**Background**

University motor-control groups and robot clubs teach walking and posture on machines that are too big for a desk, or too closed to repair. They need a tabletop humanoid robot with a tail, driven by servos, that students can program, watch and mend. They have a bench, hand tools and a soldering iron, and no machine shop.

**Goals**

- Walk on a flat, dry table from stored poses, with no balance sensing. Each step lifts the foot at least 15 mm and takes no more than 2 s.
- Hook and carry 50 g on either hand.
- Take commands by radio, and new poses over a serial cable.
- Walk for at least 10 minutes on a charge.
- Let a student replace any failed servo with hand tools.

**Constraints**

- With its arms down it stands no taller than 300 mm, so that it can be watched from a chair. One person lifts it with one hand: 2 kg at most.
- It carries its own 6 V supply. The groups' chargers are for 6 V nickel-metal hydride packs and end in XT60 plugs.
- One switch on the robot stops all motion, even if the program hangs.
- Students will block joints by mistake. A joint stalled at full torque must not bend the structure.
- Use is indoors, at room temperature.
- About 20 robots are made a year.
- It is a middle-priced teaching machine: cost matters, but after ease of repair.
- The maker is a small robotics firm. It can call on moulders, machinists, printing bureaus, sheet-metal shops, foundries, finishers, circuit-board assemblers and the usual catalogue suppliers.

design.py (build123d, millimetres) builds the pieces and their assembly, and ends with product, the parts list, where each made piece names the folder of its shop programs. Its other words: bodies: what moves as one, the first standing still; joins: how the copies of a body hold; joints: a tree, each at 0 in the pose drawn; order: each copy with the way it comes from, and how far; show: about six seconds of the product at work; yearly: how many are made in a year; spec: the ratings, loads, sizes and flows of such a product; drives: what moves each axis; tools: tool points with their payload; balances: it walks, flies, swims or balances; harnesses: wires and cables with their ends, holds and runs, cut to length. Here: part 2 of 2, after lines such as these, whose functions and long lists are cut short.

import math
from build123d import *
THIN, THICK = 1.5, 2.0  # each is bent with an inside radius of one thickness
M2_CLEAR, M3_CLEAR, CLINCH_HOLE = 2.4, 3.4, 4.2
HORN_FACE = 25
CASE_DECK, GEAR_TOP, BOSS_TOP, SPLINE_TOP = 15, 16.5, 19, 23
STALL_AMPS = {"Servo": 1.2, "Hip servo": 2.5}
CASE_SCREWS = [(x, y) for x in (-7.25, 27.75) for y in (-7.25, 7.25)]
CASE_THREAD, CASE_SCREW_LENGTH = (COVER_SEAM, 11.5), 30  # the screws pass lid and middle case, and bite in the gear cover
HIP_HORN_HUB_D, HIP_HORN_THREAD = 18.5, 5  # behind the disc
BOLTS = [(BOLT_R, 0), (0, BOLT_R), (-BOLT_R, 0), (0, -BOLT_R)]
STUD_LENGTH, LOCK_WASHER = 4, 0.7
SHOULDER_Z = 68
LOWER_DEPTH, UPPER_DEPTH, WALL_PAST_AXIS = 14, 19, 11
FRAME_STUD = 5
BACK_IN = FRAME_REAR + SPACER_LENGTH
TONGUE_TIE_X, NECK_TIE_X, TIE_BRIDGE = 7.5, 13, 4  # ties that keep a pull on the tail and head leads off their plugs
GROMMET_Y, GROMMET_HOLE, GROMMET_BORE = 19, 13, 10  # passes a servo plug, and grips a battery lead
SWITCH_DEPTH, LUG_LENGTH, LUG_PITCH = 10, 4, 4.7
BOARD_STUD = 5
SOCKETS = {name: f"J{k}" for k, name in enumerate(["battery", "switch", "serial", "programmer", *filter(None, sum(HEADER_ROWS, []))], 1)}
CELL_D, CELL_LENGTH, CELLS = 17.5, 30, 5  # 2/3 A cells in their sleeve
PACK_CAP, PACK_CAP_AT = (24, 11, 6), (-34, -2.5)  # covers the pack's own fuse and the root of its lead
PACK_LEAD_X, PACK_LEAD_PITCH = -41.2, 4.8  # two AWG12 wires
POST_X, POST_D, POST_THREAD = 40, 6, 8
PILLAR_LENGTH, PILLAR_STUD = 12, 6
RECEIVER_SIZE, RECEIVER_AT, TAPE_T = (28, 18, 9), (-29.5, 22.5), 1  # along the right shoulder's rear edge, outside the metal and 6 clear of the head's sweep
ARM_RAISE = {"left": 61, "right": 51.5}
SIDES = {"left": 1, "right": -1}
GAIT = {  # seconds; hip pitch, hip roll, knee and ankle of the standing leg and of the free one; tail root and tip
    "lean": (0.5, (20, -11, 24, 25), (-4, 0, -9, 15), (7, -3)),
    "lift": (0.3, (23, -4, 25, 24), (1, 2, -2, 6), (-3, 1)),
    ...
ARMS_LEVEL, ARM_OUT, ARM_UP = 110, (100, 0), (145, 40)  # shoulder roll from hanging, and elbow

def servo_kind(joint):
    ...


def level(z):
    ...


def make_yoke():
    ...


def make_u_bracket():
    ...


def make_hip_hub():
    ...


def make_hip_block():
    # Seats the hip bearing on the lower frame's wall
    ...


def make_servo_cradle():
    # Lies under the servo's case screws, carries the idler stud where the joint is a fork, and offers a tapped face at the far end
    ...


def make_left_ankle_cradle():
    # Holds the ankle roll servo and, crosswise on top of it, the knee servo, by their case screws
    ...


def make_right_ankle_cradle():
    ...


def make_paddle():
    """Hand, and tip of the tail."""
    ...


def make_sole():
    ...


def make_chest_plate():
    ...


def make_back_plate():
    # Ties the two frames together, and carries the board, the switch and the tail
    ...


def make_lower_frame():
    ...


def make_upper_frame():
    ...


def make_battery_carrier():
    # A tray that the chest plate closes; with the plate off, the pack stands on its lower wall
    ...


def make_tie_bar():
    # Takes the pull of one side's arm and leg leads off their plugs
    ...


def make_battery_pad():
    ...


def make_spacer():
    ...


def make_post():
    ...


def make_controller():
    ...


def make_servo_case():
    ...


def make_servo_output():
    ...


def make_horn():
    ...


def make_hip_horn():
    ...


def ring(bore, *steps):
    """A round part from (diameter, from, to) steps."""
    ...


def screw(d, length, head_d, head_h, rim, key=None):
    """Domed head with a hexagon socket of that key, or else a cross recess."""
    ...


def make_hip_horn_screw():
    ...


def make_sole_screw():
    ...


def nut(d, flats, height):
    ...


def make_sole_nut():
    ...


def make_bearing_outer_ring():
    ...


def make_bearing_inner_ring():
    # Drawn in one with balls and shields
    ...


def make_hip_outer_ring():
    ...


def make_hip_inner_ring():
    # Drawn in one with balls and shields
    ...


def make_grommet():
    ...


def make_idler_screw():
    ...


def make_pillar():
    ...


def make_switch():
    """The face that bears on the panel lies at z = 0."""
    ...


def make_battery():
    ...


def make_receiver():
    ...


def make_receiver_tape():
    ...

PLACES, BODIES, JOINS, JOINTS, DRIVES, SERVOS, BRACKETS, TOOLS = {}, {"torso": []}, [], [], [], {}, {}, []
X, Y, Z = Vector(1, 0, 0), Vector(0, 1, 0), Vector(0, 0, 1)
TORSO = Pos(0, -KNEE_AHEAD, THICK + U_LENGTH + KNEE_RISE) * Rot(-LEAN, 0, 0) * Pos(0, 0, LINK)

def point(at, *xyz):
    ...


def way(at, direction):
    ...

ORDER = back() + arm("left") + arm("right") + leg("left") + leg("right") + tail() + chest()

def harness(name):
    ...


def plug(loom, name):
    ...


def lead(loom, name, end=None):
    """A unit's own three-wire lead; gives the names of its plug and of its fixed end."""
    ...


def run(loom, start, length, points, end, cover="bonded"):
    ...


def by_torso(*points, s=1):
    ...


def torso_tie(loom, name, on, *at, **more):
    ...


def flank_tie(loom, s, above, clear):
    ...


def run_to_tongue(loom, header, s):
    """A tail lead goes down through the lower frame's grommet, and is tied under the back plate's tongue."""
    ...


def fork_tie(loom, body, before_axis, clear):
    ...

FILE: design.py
def arm_harness(side):
    s, loom = SIDES[side], harness(f"{side.capitalize()} arm")
    roll, elbow = (lead(loom, f"{side} {joint}") for joint in ("shoulder roll", "elbow"))
    flank_tie(loom, s, 7.5, 2)
    run(loom, roll[0], 35, by_torso((25, 14, 46), s=s), "flank")
    run(loom, elbow[0], 29, by_torso((29, 15, 46), s=s), "flank")
    armpit = by_torso((54, 12, 41), (65, 8, 48), (61, 11, 60), (58, 15, 72), s=s)
    if side == "left":
        run(loom, "flank", 74, armpit, roll[1])
        run(loom, "flank", 172, by_torso((52, 22, 44), (64, 50, 54), (90, 56, 50), (104, 36, 34), (112, 22, 35), (118, 17, 46)), elbow[1], "spiral")
    else:
        run(loom, "flank", 76, armpit, roll[1], "sleeve")  # the sleeve spreads the bend at the boot as the arm rises
        run(loom, "flank", 175, by_torso((52, 20, 43), (70, 42, 52), (100, 46, 58), (119, 32, 54), (121, 19, 46), s=s), elbow[1], "spiral")
    return loom


def leg_harness(side):
    s, loom = SIDES[side], harness(f"{side.capitalize()} leg")
    roll, knee, ankle = (lead(loom, f"{side} {joint}") for joint in ("hip roll", "knee", "ankle roll"))
    flank_tie(loom, s, -7.5, 2.6)
    run(loom, roll[0], 41, by_torso((21, 12, 22), s=s), "flank")
    run(loom, knee[0], 35, by_torso((25, 14, 22), s=s), "flank")
    run(loom, ankle[0], 29, by_torso((29, 16, 22), s=s), "flank")
    run(loom, "flank", 70, by_torso((58, 9, 29), (74, 12, 27), s=s), roll[1], "sleeve")
    behind_hip = by_torso((54, 22, 26), (70, 38, 12), (70, 40, -10), (66, 24, -28), s=s)
    if side == "right":
        fork_tie(loom, "right thigh", 31, 2.6)
        run(loom, "flank", 156, behind_hip + by_torso((57, 4, -28), (55, -10, -30), s=s), "fork", "spiral")
        run(loom, "fork", 78, [[-60, -26, 82], [-76, -35, 72], [-92, -39, 63]], knee[1])
        run(loom, "fork", 98, [[-48, -14, 80], [-32, 2, 70], [-26, 14, 54], [-36, 16, 42]], ankle[1])
    else:
        fork_tie(loom, "left thigh", 22, 2.6)
        run(loom, "flank", 140, behind_hip, "fork", "spiral")
        run(loom, "fork", 132, [[48, -4, 52], [42, -22, 28], [64, -34, 38], [84, -38, 57]], knee[1])
        run(loom, "fork", 65, [[48, 2, 58], [42, 8, 44]], ankle[1])
    return loom


def pitch_harness(side, part):
    loom = harness(f"{side.capitalize()} {part}")
    header, servo = lead(loom, f"{side} {part} pitch")
    path = [(x, y, z if part == "hip" else SHOULDER_Z - z) for x, y, z in ((11, 4, 14), (12, -12, 13.5), (12, -20, 7))]
    run(loom, header, 63, by_torso(*path, s=SIDES[side]), servo)
    return loom


def head_harness():
    loom = harness("Head")
    header, servo = lead(loom, "head turn")
    torso_tie(loom, "neck", "Upper frame-1", NECK_TIE_X, GROMMET_Y, SHOULDER_Z + UPPER_DEPTH + 2.4, row=way(TORSO, Y))
    run(loom, header, 58, by_torso((5, 17, 56), (2, 16, 70), (0, 18, 82), (1, 19, 90), (6, 19, 91)), "neck", "sleeve")
    run(loom, "neck", 76, by_torso((22, 22, 93), (20, 32, 108), (6, 32, 124)), servo, "sleeve")
    return loom


def tail_root_harness():
    loom = harness("Tail root")
    header, servo = lead(loom, "tail root")
    run_to_tongue(loom, header, -1)
    run(loom, "tongue", 90, by_torso((-18, 45, -31), (-16, 52, -27), (-3, 50, -17), (-3, 48, -3)), servo, "sleeve")
    return loom


def tail_tip_harness():
    loom, at = harness("Tail tip"), SERVOS["tail root"][1]
    header, servo = lead(loom, "tail tip")
    fork_tie(loom, "tail", 31, 1.6)
    run_to_tongue(loom, header, 1)
    run(loom, "tongue", 93, by_torso((20, 44, -34), (26, 56, -48)) + [point(at, 25, -17, 26)], "fork")
    run(loom, "fork", 82, [point(at, 54, -16, 20), point(at, 55, -25, 2), point(at, 47, -18, -14), point(at, 47, -4, -16)], servo, "sleeve")
    return loom


def receiver_harness():
    loom, (width, _, height) = harness("Receiver"), RECEIVER_SIZE
    end = {"on": "Receiver-1", "at": point(PLACES["Receiver"][0], width / 2, 0, height / 2), "out": [1, 0, 0], "row": way(TORSO, Y)}
    header, unit = lead(loom, "receiver", end)
    run(loom, header, 60, by_torso((-4, 19, 57), (-3, 19, 72), (-2, 21, 86), (-9, 22, 92)), unit)
    return loom


def switch_harness():
    loom = harness("Switch")
    header = plug(loom, "switch")
    loom["ends"]["lugs"] = {"on": "Switch-1", "by": "solder", "at": point(TORSO, 0, BACK_IN - SWITCH_DEPTH - LUG_LENGTH, SHOULDER_Z),
                            "out": way(TORSO, -Y), "row": way(TORSO, Z), "pitch": LUG_PITCH}
    loom["wires"] = [[net, f"{header}.{pin}", f"lugs.{pin}", f"AWG26 silicone {colour}", 0.01] for pin, net, colour in ((1, "RUN", "white"), (2, "GND", "black"))]
    run(loom, header, 50, by_torso((0, 14, 51), (0, 7, 59), (0, 14, 67)), "lugs", None)
    return loom


def battery_harness():
    """The pack's own lead is gripped in the back plate, and loops across it into the board's inlet, short of the raised tail."""
    loom, inlet = harness("Battery"), SOCKETS["battery"]
    root = point(PLACES["Battery"][0], PACK_LEAD_X, PACK_CAP_AT[1] + PACK_CAP[1] / 2, (CELL_LENGTH + PACK_CAP[2]) / 2)
    loom["ends"] = {"pack": {"on": "Battery-1", "by": "lead", "at": root, "out": way(TORSO, Y), "row": [-1, 0, 0], "pitch": PACK_LEAD_PITCH},
                    inlet: {"board": "Controller-1", "ref": inlet, "out": way(TORSO, Y)}}
    loom["holds"]["grommet"] = {"by": "Grommet-1", "at": point(PLACES["Grommet"][0], 0, 0, THICK / 2), "along": way(TORSO, Y)}
    amps = round(sum(STALL_AMPS[servo_kind(joint)] for joint in SERVOS))
    loom["wires"] = [[net, f"pack.{pin}", f"{inlet}.{pin}", f"AWG12 silicone {colour}", amps] for pin, net, colour in ((1, "GND", "black"), (2, "VBAT", "red"))]
    run(loom, "pack", 57, by_torso((-42, 12, 51)), "grommet", "sleeve")
    run(loom, "grommet", 100, by_torso((-41, 60, 47), (-28, 77, 48), (-6, 83, 46), (11, 76, 41)), inlet, None)
    return loom | {"after": "Battery-1"}


HARNESSES = [switch_harness(), receiver_harness(), *[pitch_harness(side, part) for side in SIDES for part in ("hip", "shoulder")],
             head_harness(), tail_root_harness(), tail_tip_harness(), *map(arm_harness, SIDES), *map(leg_harness, SIDES), battery_harness()]


def tapped(d, pitch, plane, spots, depth):
    return [{"male": False, "d": d, "pitch": pitch, "from": point(plane.location, x, y, 0), "to": point(plane.location, x, y, depth)} for x, y in spots]


def threaded(d, pitch, end):
    return [{"male": True, "d": d, "pitch": pitch, "from": [0, 0, 0], "to": [0, 0, end]}]


def made(folder, finish, material="aluminium 5052-H32"):
    return {"folder": folder, "material": material, "finish": finish}


def motion(seconds, left=(), right=(), head=0, tail=(0, 0)):
    """One stored pose. A side is shoulder pitch, shoulder roll, elbow, hip pitch, hip roll, knee, ankle roll; what is left out is 0."""
    angles = {joint["name"]: 0 for joint in JOINTS} | {"head turn": head, "tail root": tail[0], "tail tip": tail[1]}
    for side, values in (("left", left), ("right", right)):
        joints = "shoulder pitch", "shoulder roll", "elbow", "hip pitch", "hip roll", "knee", "ankle roll"
        angles |= {f"{side} {joint}": angle for joint, angle in zip(joints, values)}
    return {"move": angles, "seconds": seconds}


def raised(side, angle, elbow=0):
    """An arm held out sideways, so many degrees from hanging."""
    return 0, angle - ARM_RAISE[side], elbow


def stand(seconds):
    return motion(seconds, *(raised(side, ARMS_LEVEL) for side in SIDES))


def walk(standing, *phases):
    """Poses of the gait on one leg; the other side's arm folds up, to bring its weight over."""
    free, poses = next(side for side in SIDES if side != standing), []
    for phase in phases:
        seconds, standing_leg, free_leg, prop = GAIT[phase]
        out, up = ((ARMS_LEVEL, 0),) * 2 if phase == "land" else (ARM_OUT, ARM_UP)
        sides = {standing: raised(standing, *out) + standing_leg, free: raised(free, *up) + free_leg}
        poses.append(motion(seconds, **sides, tail=prop))
    return poses


if __name__ == "__main__":
    def copies(piece, shape):
        return [at * shape for at in PLACES[piece]]

    assembly = Compound(children=[
        *copies("Chest plate", make_chest_plate()),  # Chest plate
        *copies("Back plate", make_back_plate()),  # Back plate
        *copies("Lower frame", make_lower_frame()),  # Lower frame
        *copies("Upper frame", make_upper_frame()),  # Upper frame
        *copies("Yoke", make_yoke()),  # Yoke
        *copies("U bracket", make_u_bracket()),  # U bracket
        *copies("Hip hub", make_hip_hub()),  # Hip hub
        *copies("Hip block", make_hip_block()),  # Hip block
        *copies("Servo cradle", make_servo_cradle()),  # Servo cradle
        *copies("Left ankle cradle", make_left_ankle_cradle()),  # Left ankle cradle
        *copies("Right ankle cradle", make_right_ankle_cradle()),  # Right ankle cradle
        *copies("Paddle", make_paddle()),  # Paddle
        *copies("Sole", make_sole()),  # Sole
        *copies("Battery carrier", make_battery_carrier()),  # Battery carrier
        *copies("Tie bar", make_tie_bar()),  # Tie bar
        *copies("Battery pad", make_battery_pad()),  # Battery pad
        *copies("Spacer", make_spacer()),  # Spacer
        *copies("Post", make_post()),  # Post
        *copies("Controller", make_controller()),  # Controller
        *copies("Servo case", make_servo_case()),  # Servo case
        *copies("Servo output", make_servo_output()),  # Servo output
        *copies("Hip servo case", make_servo_case()),  # Hip servo case
        *copies("Hip servo output", make_servo_output()),  # Hip servo output
        *copies("Hip bearing outer ring", make_hip_outer_ring()),  # Hip bearing outer ring
        *copies("Hip bearing inner ring", make_hip_inner_ring()),  # Hip bearing inner ring
        *copies("Horn", make_horn()),  # Horn
        *copies("Hip horn", make_hip_horn()),  # Hip horn
        *copies("Bearing outer ring", make_bearing_outer_ring()),  # Bearing outer ring
        *copies("Bearing inner ring", make_bearing_inner_ring()),  # Bearing inner ring
        *copies("Idler stud", ring(3, (CLINCH_HOLE, 0, STUD_LENGTH))),  # Idler stud
        *copies("Board stud", ring(3, (CLINCH_HOLE, 0, BOARD_STUD))),  # Board stud
        *copies("Frame stud", ring(3, (CLINCH_HOLE, 0, FRAME_STUD))),  # Frame stud
        *copies("Pillar", make_pillar()),  # Pillar
        *copies("Clinch nut", ring(3, (CLINCH_HOLE, -0.9, 0), (6.3, 0, 1.5))),  # Clinch nut
        *copies("Grommet", make_grommet()),  # Grommet
        *copies("Switch", make_switch()),  # Switch
        *copies("Switch nut", nut(6, 10, 3)),  # Switch nut
        *copies("Battery", make_battery()),  # Battery
        *copies("Receiver", make_receiver()),  # Receiver
        *copies("Receiver tape", make_receiver_tape()),  # Receiver tape
        *copies("Case screw", screw(2, CASE_SCREW_LENGTH, 4, 1.6, 0.7)),  # Case screw
        *copies("Hip screw", screw(2, 6, 4, 1.6, 0.7)),  # Hip screw
        *copies("Hip horn screw", make_hip_horn_screw()),  # Hip horn screw
        *copies("Bracket screw", screw(2, 4, 4, 1.6, 0.7)),  # Bracket screw
        *copies("Tapping screw", screw(2, 6, 3.8, 1.66, 0.9)),  # Tapping screw
        *copies("Horn screw", screw(3, 6, 5.6, 2.4, 1)),  # Horn screw
        *copies("Idler screw", make_idler_screw()),  # Idler screw
        *copies("Plate screw", screw(3, 6, 5.7, 1.65, 0.3, key=2)),  # Plate screw
        *copies("Button screw", screw(3, 8, 5.7, 1.65, 0.3, key=2)),  # Button screw
        *copies("Sole screw", make_sole_screw()),  # Sole screw
        *copies("Sole nut", make_sole_nut()),  # Sole nut
    ])

ORANGE, BLACK = "#e8500f anodised", "black anodised"
SERVO = "standard robot servo 40.5 x 20, lugless case, 6 V, 1.08 N m, 62 rpm, 180 degrees of travel, metal gears, ball bearing, 25T"
HIP_SERVO = "high-torque robot servo 40.5 x 20, lugless case, 6 V, 2.86 N m, 38 rpm, 180 degrees of travel, steel gears, two ball bearings, 25T"
BEARING = "flanged ball bearing F693ZZ 3 x 8 x 4"
HIP_BEARING = "thin-section ball bearing 6704ZZ 20 x 27 x 4"
CASE_THREADS = tapped(2, 0.4, level(CASE_THREAD[0]), CASE_SCREWS, CASE_THREAD[1] - CASE_THREAD[0])
OUTPUT_THREAD = tapped(3, 0.5, level(SPLINE_TOP), [(0, 0)], -6)

product = {
    "name": "Tabletop servo humanoid with a tail",
    "yearly": 20,
    "pieces": {
        "Chest plate": made("chest_plate", ORANGE),
        "Back plate": made("back_plate", BLACK),
        "Lower frame": made("lower_frame", BLACK),
        "Upper frame": made("upper_frame", BLACK),
        "Yoke": made("yoke", ORANGE, "aluminium 6061-T6"),  # folded as T4, then aged to T6, as are the servo cradles
        "U bracket": made("u_bracket", ORANGE),
        "Hip hub": made("hip_hub", "aluminium", "aluminium 7075-T6"),
        "Hip block": made("hip_block", BLACK, "aluminium 6061-T6"),
        "Servo cradle": made("servo_cradle", BLACK, "aluminium 6061-T6"),
        "Left ankle cradle": made("left_ankle_cradle", BLACK),
        "Right ankle cradle": made("right_ankle_cradle", BLACK),
        "Paddle": made("paddle", ORANGE),
        "Sole": made("sole", ORANGE),
        "Battery carrier": made("battery_carrier", BLACK),
        "Tie bar": made("tie_bar", BLACK),
        "Battery pad": made("battery_pad", "black foam", "foam"),
        "Spacer": made("spacer", "brass", "brass C360"),
        "Post": made("post", "brass", "brass C360"),
        "Controller": made("controller", "green plastic", "FR4"),
        "Servo case": {"bought": SERVO, "finish": "black plastic", "material": "PA6-GF30", "grams": 50, "threads": CASE_THREADS},
        "Servo output": {"bought": SERVO, "finish": "brass", "material": "brass C360", "grams": 4, "threads": OUTPUT_THREAD},
        "Hip servo case": {"bought": HIP_SERVO, "finish": "black plastic", "material": "PA6-GF30", "grams": 56, "threads": CASE_THREADS},
        "Hip servo output": {"bought": HIP_SERVO, "finish": "steel", "material": "alloy steel 42CrMo4", "grams": 4, "threads": OUTPUT_THREAD},
        "Hip bearing outer ring": {"bought": HIP_BEARING, "finish": "steel", "material": "bearing steel 100Cr6", "grams": 2.5},
        "Hip bearing inner ring": {"bought": HIP_BEARING, "finish": "steel", "material": "bearing steel 100Cr6", "grams": 3.3},
        "Horn": {"bought": "servo disc horn 21 mm with four screw bosses, 25T, glass-filled nylon", "finish": "white plastic", "material": "PA6-GF30", "grams": 1.5},
        "Hip horn": {"bought": "servo disc horn 21 mm, 25T, aluminium, four M2 holes on a 14 mm circle", "finish": "#e4e4e0 anodised", "material": "aluminium 6061-T6",
                     "grams": 3.8, "threads": tapped(2, 0.4, level(HORN_FACE), BOLTS, -HIP_HORN_THREAD)},
        "Bearing outer ring": {"bought": BEARING, "finish": "steel", "material": "bearing steel 100Cr6", "grams": 0.6},
        "Bearing inner ring": {"bought": BEARING, "finish": "steel", "material": "bearing steel 100Cr6", "grams": 0.35},
        "Idler stud": {"bought": f"STANDOFF M3x{STUD_LENGTH}"},
        "Board stud": {"bought": f"STANDOFF M3x{BOARD_STUD}"},
        "Frame stud": {"bought": f"STANDOFF M3x{FRAME_STUD}"},
        "Pillar": {"bought": f"hexagon pillar M3 x {PILLAR_LENGTH}, male-female, 5.5 across flats", "finish": "brass", "material": "brass C360", "grams": 2.5,
                   "threads": threaded(3, 0.5, -PILLAR_STUD) + tapped(3, 0.5, level(PILLAR_LENGTH), [(0, 0)], -POST_THREAD)},
        "Clinch nut": {"bought": "CLINCH M3"},
        "Grommet": {"bought": "rubber grommet 10 x 13 for 2 mm sheet", "finish": "black rubber", "material": "rubber EPDM", "grams": 0.3},
        "Switch": {"bought": "miniature toggle switch MTS-101, on-off, 3 A, M6 bush", "finish": "chrome", "material": "brass C360", "grams": 5,
                   "threads": threaded(6, 0.75, 8)},
        "Switch nut": {"bought": "ISO4035 M6x0.75"},
        "Battery": {"bought": "NiMH battery pack 6 V 1600 mAh, five high-rate 2/3 A cells, 30 A, with 25 A fuse and XT60 lead",
                    "finish": "green plastic", "material": "steel DC01", "grams": 120},
        "Receiver": {"bought": "radio-control receiver 2.4 GHz, PPM output, rubber whip aerial, 6 V 15 mA", "finish": "black plastic", "material": "ABS", "grams": 8},
        "Receiver tape": {"bought": "double-sided foam tape 1 mm", "finish": "grey foam", "material": "foam", "grams": 0.1},
        "Case screw": {"bought": f"servo case screw M2 x {CASE_SCREW_LENGTH}, pan head, cross recess", "finish": "zinc steel", "material": "cold-heading steel C10C",
                       "grams": 0.7, "threads": threaded(2, 0.4, -CASE_SCREW_LENGTH)},
        "Hip screw": {"bought": "ISO7045 M2x6", "finish": "blackened steel"},
        "Hip horn screw": {"bought": "ISO4762 M2x6", "finish": "blackened steel"},  # class 12.9
        "Bracket screw": {"bought": "ISO7045 M2x4", "finish": "blackened steel"},
        "Tapping screw": {"bought": "TAPPING 2x6", "finish": "blackened steel"},
        "Horn screw": {"bought": "ISO7045 M3x6", "finish": "blackened steel"},
        "Idler screw": {"bought": "pan head screw M3 x 8 with captive spring washer, JIS B 1188", "finish": "blackened steel", "material": "bolt steel 23MnB4",
                        "grams": 0.9, "threads": threaded(3, 0.5, LOCK_WASHER - 8)},
        "Plate screw": {"bought": "ISO7380 M3x6", "finish": "blackened steel"},
        "Button screw": {"bought": "ISO7380 M3x8", "finish": "blackened steel"},
        "Sole screw": {"bought": "ISO10642 M2x6"},
        "Sole nut": {"bought": "ISO10511 M2"},
    },
    "bodies": BODIES,
    "joins": JOINS,  # studs and nuts that are "press" are clinched, and "glue" is self-adhesive tape or foam
    "joints": JOINTS,  # each range is one servo's own; only the stored poses keep limb clear of limb
    "drives": DRIVES,  # such a servo has no continuous rating: "rated" holds for the seconds of a move
    "tools": TOOLS,  # a paddle hooks or pushes its load, and cannot grip it
    "balances": True,  # it walks by stored poses, with no sensor: its centre of mass stays over the standing sole and the tail
    "order": ORDER,  # each servo is centred before its horn goes on, and screws in metal threads get threadlocker
    "harnesses": HARNESSES,  # the units' own leads are cut to these lengths, and their plugs crimped on again
    "show": [
        motion(0.6, (0, 80, 45), (0, 90, 45), head=50),
        motion(0.7, (70, -30, -60), (70, -20, -60), head=-50, tail=(55, 45)),
        motion(0.6, (70, 0, 0, 35, 0, 35), (70, 10, 0, 35, 0, 35), tail=(23, -19)),
        stand(0.6),
        *walk("left", "lean", "lift", "reach", "land"),
        *walk("right", "push", "lift", "reach", "land"),
        *walk("left", "push", "lift", "lean"),
        stand(0.5),
        motion(0.4),
    ],
    "spec": {"grams": 1650, "volts": 6,
             "loads": [{"joint": drive["joint"], "newton_metres": drive["rated"]} for drive in DRIVES]},
}
